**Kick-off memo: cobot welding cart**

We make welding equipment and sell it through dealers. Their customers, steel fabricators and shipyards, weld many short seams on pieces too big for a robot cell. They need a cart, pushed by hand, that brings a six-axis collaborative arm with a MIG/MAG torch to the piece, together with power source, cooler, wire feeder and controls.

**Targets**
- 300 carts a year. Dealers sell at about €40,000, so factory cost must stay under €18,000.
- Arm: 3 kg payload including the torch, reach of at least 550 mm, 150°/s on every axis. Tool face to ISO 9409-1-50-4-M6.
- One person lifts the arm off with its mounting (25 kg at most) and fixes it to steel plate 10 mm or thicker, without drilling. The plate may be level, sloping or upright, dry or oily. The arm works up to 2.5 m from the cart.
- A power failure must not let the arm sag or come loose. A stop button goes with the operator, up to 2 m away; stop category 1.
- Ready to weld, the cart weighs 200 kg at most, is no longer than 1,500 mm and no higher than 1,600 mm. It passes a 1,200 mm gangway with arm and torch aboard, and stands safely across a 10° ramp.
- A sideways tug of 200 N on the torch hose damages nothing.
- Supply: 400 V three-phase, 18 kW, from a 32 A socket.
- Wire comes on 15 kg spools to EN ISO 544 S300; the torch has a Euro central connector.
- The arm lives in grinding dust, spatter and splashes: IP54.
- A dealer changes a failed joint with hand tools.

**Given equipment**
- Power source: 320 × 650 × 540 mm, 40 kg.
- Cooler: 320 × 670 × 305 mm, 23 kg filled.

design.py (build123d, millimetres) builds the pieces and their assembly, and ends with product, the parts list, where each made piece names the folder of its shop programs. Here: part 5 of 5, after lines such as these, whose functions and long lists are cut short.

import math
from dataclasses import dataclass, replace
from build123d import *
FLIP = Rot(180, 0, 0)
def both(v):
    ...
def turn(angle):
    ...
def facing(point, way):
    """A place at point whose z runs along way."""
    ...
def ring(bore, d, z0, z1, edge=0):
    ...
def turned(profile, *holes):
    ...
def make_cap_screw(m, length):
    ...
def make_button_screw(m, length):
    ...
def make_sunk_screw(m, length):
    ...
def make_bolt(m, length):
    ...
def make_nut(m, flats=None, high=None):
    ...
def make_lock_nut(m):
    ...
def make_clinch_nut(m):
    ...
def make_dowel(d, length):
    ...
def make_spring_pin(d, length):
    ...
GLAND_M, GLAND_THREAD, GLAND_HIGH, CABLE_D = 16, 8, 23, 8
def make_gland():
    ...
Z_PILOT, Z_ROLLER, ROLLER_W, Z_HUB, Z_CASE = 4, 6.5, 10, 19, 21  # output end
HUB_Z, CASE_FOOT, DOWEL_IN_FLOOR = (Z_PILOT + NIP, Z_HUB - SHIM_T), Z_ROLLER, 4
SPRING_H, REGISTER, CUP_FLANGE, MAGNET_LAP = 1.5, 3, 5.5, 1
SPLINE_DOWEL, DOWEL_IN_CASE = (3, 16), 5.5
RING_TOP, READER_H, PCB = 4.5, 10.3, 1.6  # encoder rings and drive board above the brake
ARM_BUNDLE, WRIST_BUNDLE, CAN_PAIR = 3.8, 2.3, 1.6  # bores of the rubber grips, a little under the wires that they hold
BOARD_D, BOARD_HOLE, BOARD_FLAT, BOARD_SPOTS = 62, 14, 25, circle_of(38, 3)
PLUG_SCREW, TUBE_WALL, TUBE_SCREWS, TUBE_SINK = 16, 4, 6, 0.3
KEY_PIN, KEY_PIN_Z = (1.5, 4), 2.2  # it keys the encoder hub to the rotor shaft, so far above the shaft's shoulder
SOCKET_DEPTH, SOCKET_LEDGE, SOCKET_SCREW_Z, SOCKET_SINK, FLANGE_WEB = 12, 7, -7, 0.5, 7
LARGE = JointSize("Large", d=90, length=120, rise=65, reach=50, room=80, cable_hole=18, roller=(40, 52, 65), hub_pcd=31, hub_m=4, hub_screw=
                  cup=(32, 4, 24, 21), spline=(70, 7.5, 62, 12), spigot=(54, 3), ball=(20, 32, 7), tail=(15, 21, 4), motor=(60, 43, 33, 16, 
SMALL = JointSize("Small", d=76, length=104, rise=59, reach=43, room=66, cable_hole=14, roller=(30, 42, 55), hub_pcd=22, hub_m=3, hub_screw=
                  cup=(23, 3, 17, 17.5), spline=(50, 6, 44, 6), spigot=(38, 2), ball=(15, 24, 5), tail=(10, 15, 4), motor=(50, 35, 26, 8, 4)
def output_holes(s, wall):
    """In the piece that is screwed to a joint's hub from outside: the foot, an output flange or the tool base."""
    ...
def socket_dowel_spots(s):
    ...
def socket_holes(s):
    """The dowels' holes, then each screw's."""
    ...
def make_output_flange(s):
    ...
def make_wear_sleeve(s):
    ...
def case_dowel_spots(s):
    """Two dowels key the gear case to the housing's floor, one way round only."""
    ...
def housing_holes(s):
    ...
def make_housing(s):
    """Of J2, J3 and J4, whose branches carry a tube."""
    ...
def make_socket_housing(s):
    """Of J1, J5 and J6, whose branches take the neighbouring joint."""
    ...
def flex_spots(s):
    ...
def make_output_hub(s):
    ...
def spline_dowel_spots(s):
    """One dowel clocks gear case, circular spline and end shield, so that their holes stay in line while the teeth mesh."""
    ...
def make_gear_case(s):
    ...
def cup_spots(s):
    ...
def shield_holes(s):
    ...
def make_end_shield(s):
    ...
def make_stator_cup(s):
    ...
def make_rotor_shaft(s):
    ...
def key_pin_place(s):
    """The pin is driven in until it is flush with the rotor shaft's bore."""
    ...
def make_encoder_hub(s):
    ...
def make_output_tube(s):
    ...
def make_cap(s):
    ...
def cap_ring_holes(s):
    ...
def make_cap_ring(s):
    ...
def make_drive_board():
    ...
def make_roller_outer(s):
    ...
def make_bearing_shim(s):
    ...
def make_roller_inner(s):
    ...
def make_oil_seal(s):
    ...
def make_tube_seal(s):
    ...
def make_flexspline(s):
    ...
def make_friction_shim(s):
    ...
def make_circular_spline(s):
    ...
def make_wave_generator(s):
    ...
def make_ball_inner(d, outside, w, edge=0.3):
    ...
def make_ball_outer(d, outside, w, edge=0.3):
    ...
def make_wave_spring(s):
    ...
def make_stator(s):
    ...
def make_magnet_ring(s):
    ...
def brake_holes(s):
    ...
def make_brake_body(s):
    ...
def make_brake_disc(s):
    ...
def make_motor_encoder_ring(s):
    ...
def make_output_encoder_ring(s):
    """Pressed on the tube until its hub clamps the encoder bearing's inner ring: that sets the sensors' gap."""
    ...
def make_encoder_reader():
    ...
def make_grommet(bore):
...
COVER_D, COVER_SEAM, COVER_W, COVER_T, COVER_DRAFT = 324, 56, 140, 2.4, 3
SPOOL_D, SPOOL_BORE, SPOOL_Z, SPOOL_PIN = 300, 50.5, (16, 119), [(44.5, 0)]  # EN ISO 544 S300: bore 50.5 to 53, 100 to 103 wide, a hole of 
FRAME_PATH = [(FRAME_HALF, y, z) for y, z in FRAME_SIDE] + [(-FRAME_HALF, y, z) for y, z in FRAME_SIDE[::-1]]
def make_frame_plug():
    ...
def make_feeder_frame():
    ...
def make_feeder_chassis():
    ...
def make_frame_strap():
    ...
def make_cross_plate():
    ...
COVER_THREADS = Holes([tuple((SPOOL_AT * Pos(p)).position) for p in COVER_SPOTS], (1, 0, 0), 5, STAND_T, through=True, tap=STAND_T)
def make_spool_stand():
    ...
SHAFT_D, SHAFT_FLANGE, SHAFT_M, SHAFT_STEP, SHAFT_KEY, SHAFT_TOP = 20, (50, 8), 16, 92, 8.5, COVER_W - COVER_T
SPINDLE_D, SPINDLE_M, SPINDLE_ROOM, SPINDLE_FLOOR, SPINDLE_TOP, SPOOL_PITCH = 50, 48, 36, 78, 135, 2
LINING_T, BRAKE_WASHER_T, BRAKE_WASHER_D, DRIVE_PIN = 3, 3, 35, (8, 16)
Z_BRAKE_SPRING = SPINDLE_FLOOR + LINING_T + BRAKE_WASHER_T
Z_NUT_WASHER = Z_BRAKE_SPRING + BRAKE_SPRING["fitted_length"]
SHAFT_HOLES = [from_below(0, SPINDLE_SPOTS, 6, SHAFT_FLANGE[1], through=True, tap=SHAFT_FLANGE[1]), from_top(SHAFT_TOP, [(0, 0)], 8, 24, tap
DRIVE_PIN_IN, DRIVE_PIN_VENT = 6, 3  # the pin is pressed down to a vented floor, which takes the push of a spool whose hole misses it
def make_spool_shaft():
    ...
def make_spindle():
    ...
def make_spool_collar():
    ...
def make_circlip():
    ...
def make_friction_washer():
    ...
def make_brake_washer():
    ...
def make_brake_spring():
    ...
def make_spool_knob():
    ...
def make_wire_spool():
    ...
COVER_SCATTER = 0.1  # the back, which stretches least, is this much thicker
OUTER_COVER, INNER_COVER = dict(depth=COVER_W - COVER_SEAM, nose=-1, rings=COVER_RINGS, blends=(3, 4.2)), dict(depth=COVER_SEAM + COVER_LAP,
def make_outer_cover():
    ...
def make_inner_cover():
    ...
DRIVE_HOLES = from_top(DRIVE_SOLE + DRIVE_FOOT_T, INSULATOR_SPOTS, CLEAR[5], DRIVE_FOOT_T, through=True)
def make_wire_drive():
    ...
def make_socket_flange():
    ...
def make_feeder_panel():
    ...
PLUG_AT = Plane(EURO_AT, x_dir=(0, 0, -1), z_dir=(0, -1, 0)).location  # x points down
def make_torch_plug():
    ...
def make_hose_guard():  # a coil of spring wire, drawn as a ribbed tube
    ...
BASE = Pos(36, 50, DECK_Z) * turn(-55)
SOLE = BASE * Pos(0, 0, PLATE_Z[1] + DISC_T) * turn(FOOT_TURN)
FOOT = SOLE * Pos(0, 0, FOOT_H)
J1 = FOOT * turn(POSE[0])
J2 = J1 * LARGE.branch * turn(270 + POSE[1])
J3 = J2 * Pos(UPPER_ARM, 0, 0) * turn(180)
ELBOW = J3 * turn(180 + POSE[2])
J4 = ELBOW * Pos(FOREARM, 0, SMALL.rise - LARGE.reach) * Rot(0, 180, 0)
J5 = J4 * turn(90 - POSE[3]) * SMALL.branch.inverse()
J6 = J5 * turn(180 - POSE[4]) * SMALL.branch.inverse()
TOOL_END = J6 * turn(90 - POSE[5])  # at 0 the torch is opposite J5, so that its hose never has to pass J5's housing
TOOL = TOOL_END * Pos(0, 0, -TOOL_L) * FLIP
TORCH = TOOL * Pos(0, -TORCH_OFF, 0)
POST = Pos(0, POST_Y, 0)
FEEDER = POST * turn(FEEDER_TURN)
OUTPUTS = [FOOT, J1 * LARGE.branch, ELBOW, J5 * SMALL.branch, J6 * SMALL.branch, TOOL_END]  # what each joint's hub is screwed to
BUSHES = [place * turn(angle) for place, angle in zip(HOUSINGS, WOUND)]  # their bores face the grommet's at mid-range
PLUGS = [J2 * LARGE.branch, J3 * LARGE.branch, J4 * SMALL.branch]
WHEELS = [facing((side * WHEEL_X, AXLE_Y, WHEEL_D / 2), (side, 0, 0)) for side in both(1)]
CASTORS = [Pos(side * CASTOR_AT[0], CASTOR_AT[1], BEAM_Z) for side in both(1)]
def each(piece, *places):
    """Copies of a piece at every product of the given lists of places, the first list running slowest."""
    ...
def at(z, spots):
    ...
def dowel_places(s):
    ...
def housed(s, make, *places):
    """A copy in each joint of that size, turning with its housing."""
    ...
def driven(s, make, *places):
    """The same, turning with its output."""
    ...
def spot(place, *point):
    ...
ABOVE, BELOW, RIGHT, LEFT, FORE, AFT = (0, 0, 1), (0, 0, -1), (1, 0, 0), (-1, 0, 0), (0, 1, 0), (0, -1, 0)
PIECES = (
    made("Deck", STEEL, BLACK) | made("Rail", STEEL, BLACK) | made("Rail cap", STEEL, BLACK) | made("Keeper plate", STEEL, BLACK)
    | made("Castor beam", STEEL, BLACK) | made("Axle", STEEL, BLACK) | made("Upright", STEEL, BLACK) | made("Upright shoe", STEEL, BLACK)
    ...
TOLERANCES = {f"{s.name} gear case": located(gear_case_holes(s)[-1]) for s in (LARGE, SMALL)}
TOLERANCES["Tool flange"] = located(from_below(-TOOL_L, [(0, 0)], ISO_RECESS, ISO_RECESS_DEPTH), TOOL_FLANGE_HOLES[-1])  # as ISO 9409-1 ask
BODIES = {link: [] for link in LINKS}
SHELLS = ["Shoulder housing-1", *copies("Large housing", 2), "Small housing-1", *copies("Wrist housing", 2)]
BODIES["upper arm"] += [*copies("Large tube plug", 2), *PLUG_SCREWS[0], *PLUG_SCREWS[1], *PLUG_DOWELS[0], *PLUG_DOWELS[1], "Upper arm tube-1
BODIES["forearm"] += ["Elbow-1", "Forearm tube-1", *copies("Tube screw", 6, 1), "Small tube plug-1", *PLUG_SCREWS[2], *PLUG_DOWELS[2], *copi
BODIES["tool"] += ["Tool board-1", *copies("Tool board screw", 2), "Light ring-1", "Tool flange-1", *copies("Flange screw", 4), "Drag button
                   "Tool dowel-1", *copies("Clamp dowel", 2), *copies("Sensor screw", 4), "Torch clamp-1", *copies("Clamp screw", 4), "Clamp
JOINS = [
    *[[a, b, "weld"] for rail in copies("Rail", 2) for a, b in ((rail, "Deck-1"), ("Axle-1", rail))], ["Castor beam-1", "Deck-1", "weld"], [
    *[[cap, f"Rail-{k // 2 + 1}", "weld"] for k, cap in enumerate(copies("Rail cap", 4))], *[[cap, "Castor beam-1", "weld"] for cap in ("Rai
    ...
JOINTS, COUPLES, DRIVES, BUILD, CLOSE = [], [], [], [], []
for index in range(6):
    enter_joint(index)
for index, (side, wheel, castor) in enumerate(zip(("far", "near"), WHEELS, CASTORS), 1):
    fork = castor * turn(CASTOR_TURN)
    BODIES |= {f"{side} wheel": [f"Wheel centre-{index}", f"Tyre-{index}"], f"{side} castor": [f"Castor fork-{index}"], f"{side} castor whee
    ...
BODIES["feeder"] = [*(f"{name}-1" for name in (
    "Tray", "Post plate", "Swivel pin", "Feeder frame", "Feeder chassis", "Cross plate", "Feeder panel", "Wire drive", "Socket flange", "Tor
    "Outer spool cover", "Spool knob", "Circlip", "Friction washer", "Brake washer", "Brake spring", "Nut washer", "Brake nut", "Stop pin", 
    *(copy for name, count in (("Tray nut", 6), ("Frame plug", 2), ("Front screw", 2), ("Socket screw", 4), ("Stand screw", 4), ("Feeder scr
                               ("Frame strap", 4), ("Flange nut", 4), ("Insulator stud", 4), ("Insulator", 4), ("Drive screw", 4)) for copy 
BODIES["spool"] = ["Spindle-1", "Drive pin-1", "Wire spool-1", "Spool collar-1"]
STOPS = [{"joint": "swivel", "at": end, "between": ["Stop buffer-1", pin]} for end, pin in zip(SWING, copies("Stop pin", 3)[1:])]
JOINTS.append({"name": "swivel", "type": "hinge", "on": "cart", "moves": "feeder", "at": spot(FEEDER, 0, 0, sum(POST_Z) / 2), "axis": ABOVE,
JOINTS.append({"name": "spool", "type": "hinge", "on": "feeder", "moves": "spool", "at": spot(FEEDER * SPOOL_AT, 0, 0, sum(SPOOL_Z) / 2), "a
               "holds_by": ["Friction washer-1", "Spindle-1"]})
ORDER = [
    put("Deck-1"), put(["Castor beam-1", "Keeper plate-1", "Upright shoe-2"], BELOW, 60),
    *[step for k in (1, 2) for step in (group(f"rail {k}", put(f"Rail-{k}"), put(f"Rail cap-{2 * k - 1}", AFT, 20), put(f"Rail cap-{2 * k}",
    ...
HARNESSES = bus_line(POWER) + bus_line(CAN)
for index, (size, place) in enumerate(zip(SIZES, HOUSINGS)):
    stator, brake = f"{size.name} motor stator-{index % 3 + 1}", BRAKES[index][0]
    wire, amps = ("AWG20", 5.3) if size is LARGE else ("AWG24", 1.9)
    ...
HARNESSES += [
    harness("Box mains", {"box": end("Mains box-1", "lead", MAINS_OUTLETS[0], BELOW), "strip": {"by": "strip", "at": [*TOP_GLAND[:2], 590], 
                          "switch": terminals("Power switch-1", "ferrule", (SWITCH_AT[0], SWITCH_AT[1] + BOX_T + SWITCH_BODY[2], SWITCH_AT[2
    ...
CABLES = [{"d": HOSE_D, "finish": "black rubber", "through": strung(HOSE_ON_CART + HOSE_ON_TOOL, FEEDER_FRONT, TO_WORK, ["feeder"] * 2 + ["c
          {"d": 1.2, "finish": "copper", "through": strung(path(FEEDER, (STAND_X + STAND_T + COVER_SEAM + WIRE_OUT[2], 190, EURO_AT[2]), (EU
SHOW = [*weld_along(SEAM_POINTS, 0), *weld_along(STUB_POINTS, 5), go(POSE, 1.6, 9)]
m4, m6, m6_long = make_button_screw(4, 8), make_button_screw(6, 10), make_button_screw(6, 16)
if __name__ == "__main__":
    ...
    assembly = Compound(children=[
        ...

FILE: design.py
        REST_AT * Pos(0, 0, -BEAM_T) * FLIP * make_lock_nut(10),  # Rest nut-1
        make_castor_beam(),  # Castor beam-1
        facing((0, AXLE_Y, WHEEL_D / 2), (1, 0, 0)) * make_axle(),  # Axle-1
        *each(turned(ring(21, 37, 0, WASHER_T)), WHEELS, Pos(0, 0, PLATFORM_HALF - WHEEL_X)),  # Axle washer
        *each(make_wheel_centre(), WHEELS),  # Wheel centre
        *each(make_tyre(), WHEELS),  # Tyre
        *each(turned(ring(8.4, 30, 0, 2)), WHEELS, Pos(0, 0, AXLE_HALF - WHEEL_X)),  # End washer
        *each(make_button_screw(8, 16), WHEELS, Pos(0, 0, AXLE_HALF - WHEEL_X + 2)),  # Axle screw
        *each(make_castor_plate(), CASTORS),  # Castor plate
        *each(make_castor_fork(), CASTORS, turn(CASTOR_TURN)),  # Castor fork
        *each(make_castor_wheel(), CASTORS, turn(CASTOR_TURN), facing(CASTOR_AXLE, (0, 1, 0))),  # Castor wheel
        *each(make_button_screw(8, 16), at(DECK_UNDER, CASTOR_SPOTS)),  # Castor screw
        *each(make_nut(8), at(BEAM_Z - CASTOR_PLATE, CASTOR_SPOTS), FLIP),  # Castor nut
        make_upright(),  # Upright-1
        *each(make_tie_mount(), [facing((UPRIGHT_X + UPRIGHT_T, y, z), (1, 0, 0)) for y, z in TIE_SPOTS] + [facing((x, BOX_Y[0] - HOLDER_T, z), (0, -1, 0)) for x, z in HOLDER_TIES]),  # Tie mount
        make_upright_shoe(),  # Upright shoe-1
        Pos(0, 0, -DECK_T - SHOE_T) * make_upright_shoe(),  # Upright shoe-2
        *each(make_bolt(8, 25), at(DECK_Z + SHOE_T, SHOE_SPOTS)),  # Shoe bolt
        *each(make_nut(8), at(DECK_UNDER - SHOE_T, SHOE_SPOTS), FLIP),  # Shoe nut
        make_cooler(),  # Cooler-1
        make_cooler_lid(),  # Cooler lid-1
        *each(make_bolt(8, 16), COOLER_THREADS.seats(DECK_T)),  # Cooler bolt
        make_inverter(),  # Inverter-1
        make_inverter_roof(),  # Inverter roof-1
        make_inverter_bezel(),  # Inverter bezel-1
        *each(make_inverter_handle(), [Pos(0, y, 0) for y in HANDLES_Y]),  # Inverter handle
        facing(REGULATOR_AT, (0, -1, 0)) * make_gas_regulator(),  # Gas regulator-1
        *each(m6_long, LID_THREADS.seats(LUG_T)),  # Inverter screw
        make_rack(),  # Rack-1
        make_hose_hook(),  # Hose hook-1
        *each(m6_long, at(RACK_TOP, RACK_SPOTS)),  # Rack screw
        POST * make_post(),  # Post-1
        *each(make_swivel_bush(), POST, [Pos(0, 0, POST_Z[0]) * FLIP, Pos(0, 0, POST_Z[1])]),  # Swivel bush
        POST * facing(((PIN_D - PIN_PLAY) / 2, 0, POST_THREAD.mouths[0][2]), RIGHT) * make_swivel_screw(),  # Swivel screw-1
        *each(make_stop_pin(), [FEEDER * Pos(*STOP_SPOTS[0], TRAY_TOP - TRAY_T - STOP_PIN[1]), *[POST * p for p in at(POST_Z[0], STOP_SPOTS[1:])]]),  # Stop pin
        FEEDER * Pos(STOP_SPOTS[0]) * make_stop_buffer(),  # Stop buffer-1
        FEEDER * PIN_THREAD.seats()[0] * turned(ring(*PIN_WASHER[:2], 0, PIN_WASHER[2])),  # Keeper washer-1
        FEEDER * PIN_THREAD.seats(PIN_WASHER[2])[0] * make_bolt(8, 16),  # Keeper bolt-1
        FEEDER * make_swivel_pin(),  # Swivel pin-1
        *each(make_post_plate(), [FEEDER * Pos(0, 0, POST_TOP), POST * Pos(0, 0, HANDLE_TOP - POST_PLATE[2])]),  # Post plate
        FEEDER * make_tray(),  # Tray-1
        *each(make_clinch_nut(6), FEEDER, at(TRAY_TOP - TRAY_T, FEEDER_SPOTS), FLIP),  # Tray nut
        FEEDER * make_feeder_frame(),  # Feeder frame-1
        *each(make_frame_plug(), FEEDER, [facing(FRAME_PATH[k], (0, 1, 0)) for k in (0, -1)]),  # Frame plug
        FEEDER * make_feeder_chassis(),  # Feeder chassis-1
        *each(make_frame_strap(), FEEDER, [Plane((side * FRAME_HALF, y, FRAME_Z), x_dir=(side, 0, 0), z_dir=(0, -side, 0)).location for y in STRAPS_Y for side in both(1)]),  # Frame strap
        FEEDER * make_cross_plate(),  # Cross plate-1
        FEEDER * make_spool_stand(),  # Spool stand-1
        *each(m6_long, FEEDER, at(TRAY_TOP + CHASSIS_T + STAND_T, STAND_SPOTS)),  # Stand screw
        *each(m6, FEEDER, at(TRAY_TOP + CHASSIS_T, FEEDER_SPOTS[4:])),  # Feeder screw
        FEEDER * SPOOL_AT * Pos(0, 0, INNER_COVER["depth"] + COVER_SCATTER) * Rot(0, 180, 0) * make_inner_cover(),  # Inner spool cover-1
        FEEDER * SPOOL_AT * Pos(0, 0, COVER_SEAM) * make_outer_cover(),  # Outer spool cover-1
        FEEDER * SPOOL_AT * make_spindle(),  # Spindle-1
        FEEDER * SPOOL_AT * at(SPOOL_Z[0] - DRIVE_PIN_IN, SPOOL_PIN)[0] * make_dowel(*DRIVE_PIN),  # Drive pin-1
        FEEDER * SPOOL_AT * make_spool_shaft(),  # Spool shaft-1
        *each(make_button_screw(6, 12), FEEDER * SPOOL_AT, SHAFT_HOLES[0].seats(STAND_T)),  # Spindle screw
        *each(make_button_screw(5, 8), FEEDER, COVER_THREADS.seats(COVER_T + COVER_SCATTER)),  # Cover screw
        FEEDER * SPOOL_AT * make_wire_spool(),  # Wire spool-1
        FEEDER * SPOOL_AT * make_circlip(),  # Circlip-1
        FEEDER * SPOOL_AT * make_friction_washer(),  # Friction washer-1
        FEEDER * SPOOL_AT * Pos(0, 0, SPINDLE_FLOOR + LINING_T) * make_brake_washer(),  # Brake washer-1
        FEEDER * SPOOL_AT * Pos(0, 0, Z_BRAKE_SPRING) * make_brake_spring(),  # Brake spring-1
        FEEDER * SPOOL_AT * Pos(0, 0, Z_NUT_WASHER) * turned(ring(17, 30, 0, WASHER_T)),  # Nut washer-1
        FEEDER * SPOOL_AT * Pos(0, 0, Z_NUT_WASHER + WASHER_T) * make_lock_nut(SHAFT_M),  # Brake nut-1
        FEEDER * SPOOL_AT * make_spool_collar(),  # Spool collar-1
        FEEDER * SPOOL_AT * make_spool_knob(),  # Spool knob-1
        *each(turned(ring(0, 5, 0, INSULATOR_STUD)), FEEDER, at(TRAY_TOP, INSULATOR_SPOTS)),  # Insulator stud
        *each(turned(ring(0, INSULATOR[0], 0, INSULATOR[1], 1), *INSULATOR_THREADS), FEEDER, at(TRAY_TOP + CHASSIS_T, INSULATOR_SPOTS)),  # Insulator
        FEEDER * make_wire_drive(),  # Wire drive-1
        *each(make_cap_screw(5, 12), FEEDER, DRIVE_HOLES.seats()),  # Drive screw
        FEEDER * make_feeder_panel(),  # Feeder panel-1
        *each(make_button_screw(4, 10), FEEDER, PANEL_THREADS.seats(CHASSIS_T)),  # Front screw
        FEEDER * PLUG_AT * make_socket_flange(),  # Socket flange-1
        *each(make_clinch_nut(4), FEEDER, EURO_HOLES.seats()),  # Flange nut
        *each(m4, FEEDER * PLUG_AT, at(0, EURO_SPOTS)),  # Socket screw
        FEEDER * PLUG_AT * make_torch_plug(),  # Torch plug-1
        FEEDER * PLUG_AT * make_hose_guard(),  # Hose guard-1
        make_box_shell(),  # Box shell-1
        make_box_roof(),  # Box roof-1
        make_box_floor(),  # Box floor-1
        DOOR_AT * make_box_door(),  # Box door-1
        *each(make_clinch_nut(4), [facing((BOX_X[0] + BOX_T, y, z), (1, 0, 0)) for y, z in DOOR_SPOTS]),  # Door nut
        *each(m4, [facing((BOX_X[0] - BOX_T, y, z), (-1, 0, 0)) for y, z in DOOR_SPOTS]),  # Door screw

        *each(make_clinch_nut(6), [facing((BOX_X[1] - BOX_T, y, z), (-1, 0, 0)) for y, z in BOX_SPOTS + BOX_LUG_SPOTS]),  # Box nut
        *each(make_box_lug(), [facing((BOX_X[1], y, z), RIGHT) for y, z in BOX_LUG_SPOTS]),  # Box lug
        *each(m6, [facing((BOX_X[1] + BOX_LUG[2], y, z), RIGHT) for y, z in BOX_LUG_SPOTS]),  # Lug screw
        facing(ROOF_SCREW, RIGHT) * m4,  # Roof screw-1
        facing(ROOF_SCREW, LEFT) * Pos(0, 0, 2 * BOX_T) * make_clinch_nut(4),  # Roof nut-1
        *each(m6, [facing((UPRIGHT_X + UPRIGHT_T, y, z), (1, 0, 0)) for y, z in BOX_SPOTS]),  # Box screw
        *each(m6_long, MAINS_THREADS.seats(UPRIGHT_T)),  # Mains box screw
        make_lead_holder(),  # Lead holder-1
        *each(make_clinch_nut(4), [facing((x, BOX_Y[0] + BOX_T, z), (0, 1, 0)) for x, z in HOLDER_SPOTS]),  # Holder nut
        *each(m4, [facing((x, BOX_Y[0] - HOLDER_T, z), (0, -1, 0)) for x, z in HOLDER_SPOTS]),  # Holder screw
        facing(SWITCH_AT, (0, -1, 0)) * make_power_switch(),  # Power switch-1
        facing(SWITCH_AT, AFT) * make_nut(SWITCH_M, 19, 4),  # Switch nut-1
        facing(SWITCH_AT, AFT) * make_switch_knob(),  # Switch knob-1
        facing(SWITCH_SCREW, AFT) * m4,  # Switch screw-1
        facing(ARM_SOCKET, FORE) * make_arm_socket(),  # Arm socket-1
        facing(ARM_SOCKET, AFT) * Pos(0, 0, BOX_T) * make_nut(ARM_SOCKET_M, 24, 4),  # Socket nut-1
        make_shunt_regulator(),  # Shunt regulator-1
        *each(m4, SHUNT_THREADS.seats(BOX_T)),  # Shunt screw
        *each(make_nut(GLAND_M, 22, 5), [facing(*g) for g in GLANDS], FLIP * Pos(0, 0, BOX_T)),  # Lock nut
        *each(make_gland(), [facing(*g) for g in GLANDS] + [FOOT * FOOT_GLAND.seats()[0]]),  # Gland
        Pos(AERIAL_AT) * make_aerial(),  # Aerial-1
        facing(AERIAL_AT, (0, 0, -1)) * Pos(0, 0, BOX_T) * make_nut(AERIAL_M, 13, 4),  # Aerial nut-1
        *each(turned(ring(0, 4, 0, 12)), [place for place, _ in EARTH_STUDS]),  # Earth stud
        *each(make_nut(4, 7, 3.2), [place * Pos(0, 0, sheet + 1) for place, sheet in EARTH_STUDS]),  # Earth nut
        make_power_supply(),  # Power supply-1
        make_controller(),  # Controller-1
        *each(m4, CONTROLLER_THREADS.seats(BOX_T)),  # Controller screw
        *each(make_button_screw(4, 5), SUPPLY_THREADS.seats(BOX_T)),  # Supply screw
        make_mains_box(),  # Mains box-1
        make_mains_lid(),  # Mains lid-1
        make_button_box(),  # Button box-1
        facing(STOP_AT, (1, 0, 0)) * make_stop_button(),  # Stop button-1
        *each(make_hanger_stud(), [facing((x, UPRIGHT_Y[1], z), FORE) for x, z in BUTTON_SPOTS]),  # Hanger stud
        *each(make_magnet(), BASE, [turn(a) for a in ARMS]),  # Magnet
        *each(make_magnet_bracket(), BASE, [turn(a) for a in ARMS]),  # Magnet bracket
        *each(make_button_screw(6, 12), BASE, [turn(a) for a in ARMS], BRACKET_HOLES[1].seats()),  # Magnet screw
        BASE * make_base_plate(),  # Base plate-1
        BASE * EYE_HOLE.seats()[0] * turn(EYE_TURN + 90) * make_eye_bolt(),  # Eye bolt-1
        *each(make_cap_screw(5, 16), BASE, PLATE_HOLES[0].seats()),  # Bracket screw
        SOLE * Pos(0, 0, -DISC_T) * make_riser_disc(),  # Riser disc-1
        *each(make_dowel(5, 20), SOLE, at(-DISC_T - FOOT_DOWEL_IN, FOOT_DOWELS)),  # Foot dowel
        FOOT * make_foot(),  # Foot-1
        *each(make_cap_screw(6, 25), SOLE, at(FOOT_SEAT, FOOT_BOLTS)),  # Foot screw
        J1 * make_socket_housing(LARGE),  # Shoulder housing-1
        *each(make_housing(LARGE), [J2, J3]),  # Large housing
        *housed(LARGE, make_oil_seal),  # Large oil seal
        *driven(LARGE, make_wear_sleeve),  # Large wear sleeve
        *each(make_cable_bush(LARGE, ARM_BUNDLE), BUSHES[:3]),  # Large cable bush
        *housed(LARGE, make_roller_outer),  # Large output bearing outer ring
        *driven(LARGE, make_roller_inner),  # Large output bearing inner ring
        *housed(LARGE, make_bearing_shim),  # Large bearing shim
        *housed(LARGE, make_gear_case),  # Large gear case
        *housed(LARGE, make_dowel(*LARGE.dowel), at(CASE_FOOT - DOWEL_IN_FLOOR, case_dowel_spots(LARGE))),  # Large case dowel
        *housed(LARGE, make_cap_screw(3, 10), housing_holes(LARGE)[0].seats()),  # Large case screw
        *housed(LARGE, make_dowel(*SPLINE_DOWEL), at(LARGE.z_spline - DOWEL_IN_CASE, spline_dowel_spots(LARGE))),  # Spline dowel
        *driven(LARGE, make_output_hub),  # Large output hub
        *driven(LARGE, make_dowel(*LARGE.dowel), dowel_places(LARGE)),  # Large hub dowel
        *driven(LARGE, make_friction_shim),  # Large friction shim
        *driven(LARGE, make_cap_screw(LARGE.hub_m, LARGE.hub_screw[0]), output_holes(LARGE, FLANGE_WEB)[0].seats()),  # Large hub screw
        *each(make_output_flange(LARGE), OUTPUTS[1:3]),  # Large output flange
        *each(make_dowel(*LARGE.dowel), OUTPUTS[1:3], at(-SOCKET_DEPTH - DOWEL_IN_FLOOR, socket_dowel_spots(LARGE))),  # Large socket dowel
        *each(make_sunk_screw(4, 10), OUTPUTS[1:3], [h.seats(-SOCKET_SINK)[0] for h in socket_holes(LARGE)[1:]]),  # Joint screw
        *driven(LARGE, make_output_tube),  # Large output tube
        *driven(LARGE, make_flexspline),  # Large flexspline
        *driven(LARGE, make_cap_screw(3, 10), at(Z_HUB + LARGE.cup[1], flex_spots(LARGE))),  # Large flexspline screw
        *housed(LARGE, make_circular_spline),  # Large circular spline
        *housed(LARGE, make_wave_generator),  # Large wave generator
        *housed(LARGE, make_tube_seal),  # Large tube seal
        *housed(LARGE, make_end_shield),  # Large end shield
        *housed(LARGE, make_cap_screw(3, 16), shield_holes(LARGE)[0].seats()),  # Large spline screw
        *housed(LARGE, make_rotor_shaft),  # Large rotor shaft
        *housed(LARGE, make_magnet_ring),  # Large motor rotor
        *housed(LARGE, make_ball_inner(*LARGE.ball), [Pos(0, 0, LARGE.z_front), Pos(0, 0, LARGE.z_rear)]),  # Large rotor bearing inner ring
        *housed(LARGE, make_ball_outer(*LARGE.ball), [Pos(0, 0, LARGE.z_front), Pos(0, 0, LARGE.z_rear)]),  # Large rotor bearing outer ring
        *housed(LARGE, make_wave_spring, Pos(0, 0, LARGE.z_spring)),  # Large wave spring
        *housed(LARGE, make_stator),  # Large motor stator
        *housed(LARGE, make_stator_cup),  # Large stator cup
        *housed(LARGE, make_cap_screw(2.5, 12), at(LARGE.z_flange + CUP_FLANGE, cup_spots(LARGE))),  # Large cup screw
        J1 * make_brake_body(LARGE),  # Base brake body-1
        *each(make_brake_body(LARGE), [J2, J3]),  # Large brake body
        J1 * make_brake_disc(LARGE),  # Base brake disc-1
        *each(make_brake_disc(LARGE), [J2, J3]),  # Large brake disc
        *housed(LARGE, make_encoder_hub),  # Large encoder hub
        *housed(LARGE, make_spring_pin(*KEY_PIN), key_pin_place(LARGE)),  # Key pin
        *driven(LARGE, make_ball_inner(*LARGE.tail, edge=0.15), Pos(0, 0, LARGE.z_tail)),  # Large encoder bearing inner ring
        *housed(LARGE, make_ball_outer(*LARGE.tail, edge=0.15), Pos(0, 0, LARGE.z_tail)),  # Large encoder bearing outer ring
        *housed(LARGE, make_cap_screw(2.5, 12), brake_holes(LARGE)[0].seats()),  # Brake screw
        *housed(LARGE, make_motor_encoder_ring),  # Large motor encoder ring
        *driven(LARGE, make_output_encoder_ring),  # Large output encoder ring
        *housed(LARGE, make_encoder_reader(), Pos(0, 0, LARGE.z_brake)),  # Encoder reader
        *housed(LARGE, make_grommet(ARM_BUNDLE), Pos(0, 0, LARGE.z_brake)),  # Large grommet
        *housed(LARGE, make_drive_board(), Pos(0, 0, LARGE.z_board)),  # Drive board
        *housed(LARGE, make_cap_screw(2.5, 16), at(LARGE.z_board + PCB, BOARD_SPOTS)),  # Board screw
        *housed(LARGE, make_o_ring),  # Large O-ring
        *housed(LARGE, make_cap),  # Large cap
        *housed(LARGE, make_cap_ring),  # Large cap ring
        *housed(LARGE, make_cap_screw(2, 6), cap_ring_holes(LARGE).seats()),  # Cap screw
        J4 * make_housing(SMALL),  # Small housing-1
        *each(make_socket_housing(SMALL), [J5, J6]),  # Wrist housing
        *housed(SMALL, make_oil_seal),  # Small oil seal
        *driven(SMALL, make_wear_sleeve),  # Small wear sleeve
        *each(make_cable_bush(SMALL, WRIST_BUNDLE), BUSHES[3:]),  # Small cable bush
        *housed(SMALL, make_roller_outer),  # Small output bearing outer ring
        *driven(SMALL, make_roller_inner),  # Small output bearing inner ring
        *housed(SMALL, make_bearing_shim),  # Small bearing shim
        *housed(SMALL, make_gear_case),  # Small gear case
        *housed(SMALL, make_dowel(*SMALL.dowel), at(CASE_FOOT - DOWEL_IN_FLOOR, case_dowel_spots(SMALL))),  # Small case dowel
        *housed(SMALL, make_cap_screw(3, 10), housing_holes(SMALL)[0].seats()),  # Small case screw
        *housed(SMALL, make_dowel(*SPLINE_DOWEL), at(SMALL.z_spline - DOWEL_IN_CASE, spline_dowel_spots(SMALL))),  # Spline dowel
        *driven(SMALL, make_output_hub),  # Small output hub
        *driven(SMALL, make_dowel(*SMALL.dowel), dowel_places(SMALL)),  # Small hub dowel
        *driven(SMALL, make_friction_shim),  # Small friction shim
        *driven(SMALL, make_cap_screw(SMALL.hub_m, SMALL.hub_screw[0]), output_holes(SMALL, FLANGE_WEB)[0].seats()),  # Small hub screw
        *each(make_output_flange(SMALL), OUTPUTS[3:5]),  # Small output flange
        *each(make_dowel(*SMALL.dowel), OUTPUTS[3:5], at(-SOCKET_DEPTH - DOWEL_IN_FLOOR, socket_dowel_spots(SMALL))),  # Small socket dowel
        *each(make_sunk_screw(4, 10), OUTPUTS[3:5], [h.seats(-SOCKET_SINK)[0] for h in socket_holes(SMALL)[1:]]),  # Joint screw
        *driven(SMALL, make_output_tube),  # Small output tube
        *driven(SMALL, make_flexspline),  # Small flexspline
        *driven(SMALL, make_cap_screw(3, 10), at(Z_HUB + SMALL.cup[1], flex_spots(SMALL))),  # Small flexspline screw
        *housed(SMALL, make_circular_spline),  # Small circular spline
        *housed(SMALL, make_wave_generator),  # Small wave generator
        *housed(SMALL, make_tube_seal),  # Small tube seal
        *housed(SMALL, make_end_shield),  # Small end shield
        *housed(SMALL, make_cap_screw(3, 16), shield_holes(SMALL)[0].seats()),  # Small spline screw
        *housed(SMALL, make_rotor_shaft),  # Small rotor shaft
        *housed(SMALL, make_magnet_ring),  # Small motor rotor
        *housed(SMALL, make_ball_inner(*SMALL.ball), [Pos(0, 0, SMALL.z_front), Pos(0, 0, SMALL.z_rear)]),  # Small rotor bearing inner ring
        *housed(SMALL, make_ball_outer(*SMALL.ball), [Pos(0, 0, SMALL.z_front), Pos(0, 0, SMALL.z_rear)]),  # Small rotor bearing outer ring
        *housed(SMALL, make_wave_spring, Pos(0, 0, SMALL.z_spring)),  # Small wave spring
        *housed(SMALL, make_stator),  # Small motor stator
        *housed(SMALL, make_stator_cup),  # Small stator cup
        *housed(SMALL, make_cap_screw(2.5, 12), at(SMALL.z_flange + CUP_FLANGE, cup_spots(SMALL))),  # Small cup screw
        *housed(SMALL, make_brake_body),  # Small brake body
        *housed(SMALL, make_brake_disc),  # Small brake disc
        *housed(SMALL, make_encoder_hub),  # Small encoder hub
        *housed(SMALL, make_spring_pin(*KEY_PIN), key_pin_place(SMALL)),  # Key pin
        *driven(SMALL, make_ball_inner(*SMALL.tail, edge=0.15), Pos(0, 0, SMALL.z_tail)),  # Small encoder bearing inner ring
        *housed(SMALL, make_ball_outer(*SMALL.tail, edge=0.15), Pos(0, 0, SMALL.z_tail)),  # Small encoder bearing outer ring
        *housed(SMALL, make_cap_screw(2.5, 12), brake_holes(SMALL)[0].seats()),  # Brake screw
        *housed(SMALL, make_motor_encoder_ring),  # Small motor encoder ring
        *driven(SMALL, make_output_encoder_ring),  # Small output encoder ring
        *housed(SMALL, make_encoder_reader(), Pos(0, 0, SMALL.z_brake)),  # Encoder reader
        *housed(SMALL, make_grommet(WRIST_BUNDLE), Pos(0, 0, SMALL.z_brake)),  # Small grommet
        *housed(SMALL, make_drive_board(), Pos(0, 0, SMALL.z_board)),  # Wrist board
        *housed(SMALL, make_cap_screw(2.5, 16), at(SMALL.z_board + PCB, BOARD_SPOTS)),  # Board screw
        *housed(SMALL, make_o_ring),  # Small O-ring
        *housed(SMALL, make_cap),  # Small cap
        *each(make_cap_ring(SMALL), [J4, J6]),  # Small cap ring
        J5 * make_cap_ring(SMALL),  # Blue cap ring-1
        *housed(SMALL, make_cap_screw(2, 6), cap_ring_holes(SMALL).seats()),  # Cap screw
        *each(make_plug(LARGE), PLUGS[:2]),  # Large tube plug
        PLUGS[2] * make_plug(SMALL),  # Small tube plug-1
        *each(make_cap_screw(LARGE.hub_m, PLUG_SCREW), PLUGS[:2], plug_holes(LARGE)[0].seats()),  # Large plug screw
        *each(make_cap_screw(SMALL.hub_m, PLUG_SCREW), PLUGS[2], plug_holes(SMALL)[0].seats()),  # Small plug screw
        *each(make_cable_bush(LARGE, ARM_BUNDLE), PLUGS[:2]),  # Large cable bush
        PLUGS[2] * make_cable_bush(SMALL, ARM_BUNDLE),  # Forearm cable bush-1
        *each(make_spring_pin(*TUBE_PIN), [place * h.seats(-TUBE_SINK)[0] for place, s in ((PLUGS[0], LARGE), (PLUGS[2], SMALL)) for h in tube_pin_holes(s)]),  # Tube pin
        *each(make_dowel(*LARGE.dowel), PLUGS[:2], dowel_places(LARGE)),  # Large hub dowel
        *each(make_dowel(*SMALL.dowel), PLUGS[2], dowel_places(SMALL)),  # Small hub dowel
        PLUGS[0] * make_arm_tube(LARGE, UPPER_TUBE_L),  # Upper arm tube-1
        *each(make_sunk_screw(4, 10), PLUGS[0], [h.seats(-TUBE_SINK)[0] for h in tube_holes(LARGE, UPPER_TUBE_L)]),  # Tube screw
        PLUGS[1] * make_band(),  # Band-1
        ELBOW * make_elbow(),  # Elbow-1
        PLUGS[2] * make_arm_tube(SMALL, FORE_TUBE_L),  # Forearm tube-1
        *each(make_sunk_screw(4, 10), PLUGS[2], [h.seats(-TUBE_SINK)[0] for h in tube_holes(SMALL, FORE_TUBE_L)]),  # Tube screw
        TOOL_END * make_tool_base(),  # Tool base-1
        TOOL_END * at(DOWEL_IN_BASE - TOOL_BASE_T - TOOL_DOWEL[1], TOOL_DOWEL_SPOTS)[0] * make_dowel(*TOOL_DOWEL),  # Tool dowel-1
        TOOL_END * Pos(0, 0, TOOL_PILOT) * FLIP * turn(180) * make_tool_board(),  # Tool board-1
        *each(make_cap_screw(2.5, 6), TOOL_END, TOOL_BASE_HOLES[-1].seats(PCB)),  # Tool board screw
        TOOL_END * make_light_ring(),  # Light ring-1
        TOOL_END * make_tool_flange(),  # Tool flange-1
        *each(make_cap_screw(3, 30), TOOL_END, TOOL_FLANGE_HOLES[2].seats()),  # Flange screw
        TOOL_END * TOOL_PORTS[0].seats()[0] * make_drag_button(),  # Drag button-1
        TOOL_END * TOOL_PORTS[1].seats()[0] * make_tool_socket(),  # Tool socket-1
        TOOL * at(-6, [(x, -y) for x, y in ISO_DOWEL])[0] * make_dowel(6, 12),  # Flange dowel-1
        TOOL * make_shock_sensor(),  # Shock sensor-1
        *each(make_cap_screw(6, 16), TOOL, at(SENSOR_PLATE, ISO_SPOTS)),  # Sensor screw
        TOOL * make_torch_clamp(),  # Torch clamp-1
        *each(make_dowel(*CLAMP_DOWEL), TOOL, [facing((*CLAMP_DOWEL_SPOTS[0], SENSOR_L), BELOW), facing(TORCH_KEY, AFT)], Pos(0, 0, -DOWEL_IN_CLAMP)),  # Clamp dowel
        *each(make_cap_screw(5, 12), TOOL, CLAMP_HOLES[0].seats()),  # Clamp screw
        TOOL * make_clamp_cap(),  # Clamp cap-1
        *each(make_cap_screw(4, 25), TOOL, CLAMP_CAP_HOLES.seats()),  # Pinch screw
        TORCH * make_torch_handle(),  # Torch handle-1
        TORCH * turn(NECK_TOWARD) * make_torch_neck(),  # Torch neck-1
        TOOL * NOZZLE_AT * make_gas_nozzle(),  # Gas nozzle-1
        TOOL * NOZZLE_AT * make_contact_tip(),  # Contact tip-1
        TORCH * make_hose_sleeve(),  # Hose sleeve-1
    ])

    product = {
        "name": "Cobot welding cart",
        "yearly": 300,
        "pieces": PIECES, "tolerances": TOLERANCES, "bodies": BODIES, "joins": JOINS, "joints": JOINTS, "stops": STOPS, "couples": COUPLES, "drives": DRIVES, "order": ORDER, "harnesses": HARNESSES, "cables": CABLES,
        "springs": [{"copy": "Brake spring-1", "from": ["feeder", spot(FEEDER * SPOOL_AT, 0, 0, Z_BRAKE_SPRING)], "to": ["feeder", spot(FEEDER * SPOOL_AT, 0, 0, Z_NUT_WASHER)]}],
        "bends": [["Hose sleeve-1", housing] for housing in SHELLS[4:]],  # the wrist bends the hose aside: up to 150 degrees of J6 no tighter than it is drawn, at 175 to a radius of 115
        "tools": [{"on": "Tool flange-1", "at": spot(TOOL), "payload_kg": 3}],
        "show": SHOW,
        "spec": {"grams": 150000,
                 "volts": 400, "watts": 18000, "mates": [["Tool flange-1", f"PCD {ISO_PCD}"], ["Foot-1", f"PCD {FOOT_PCD}"]]},
    }
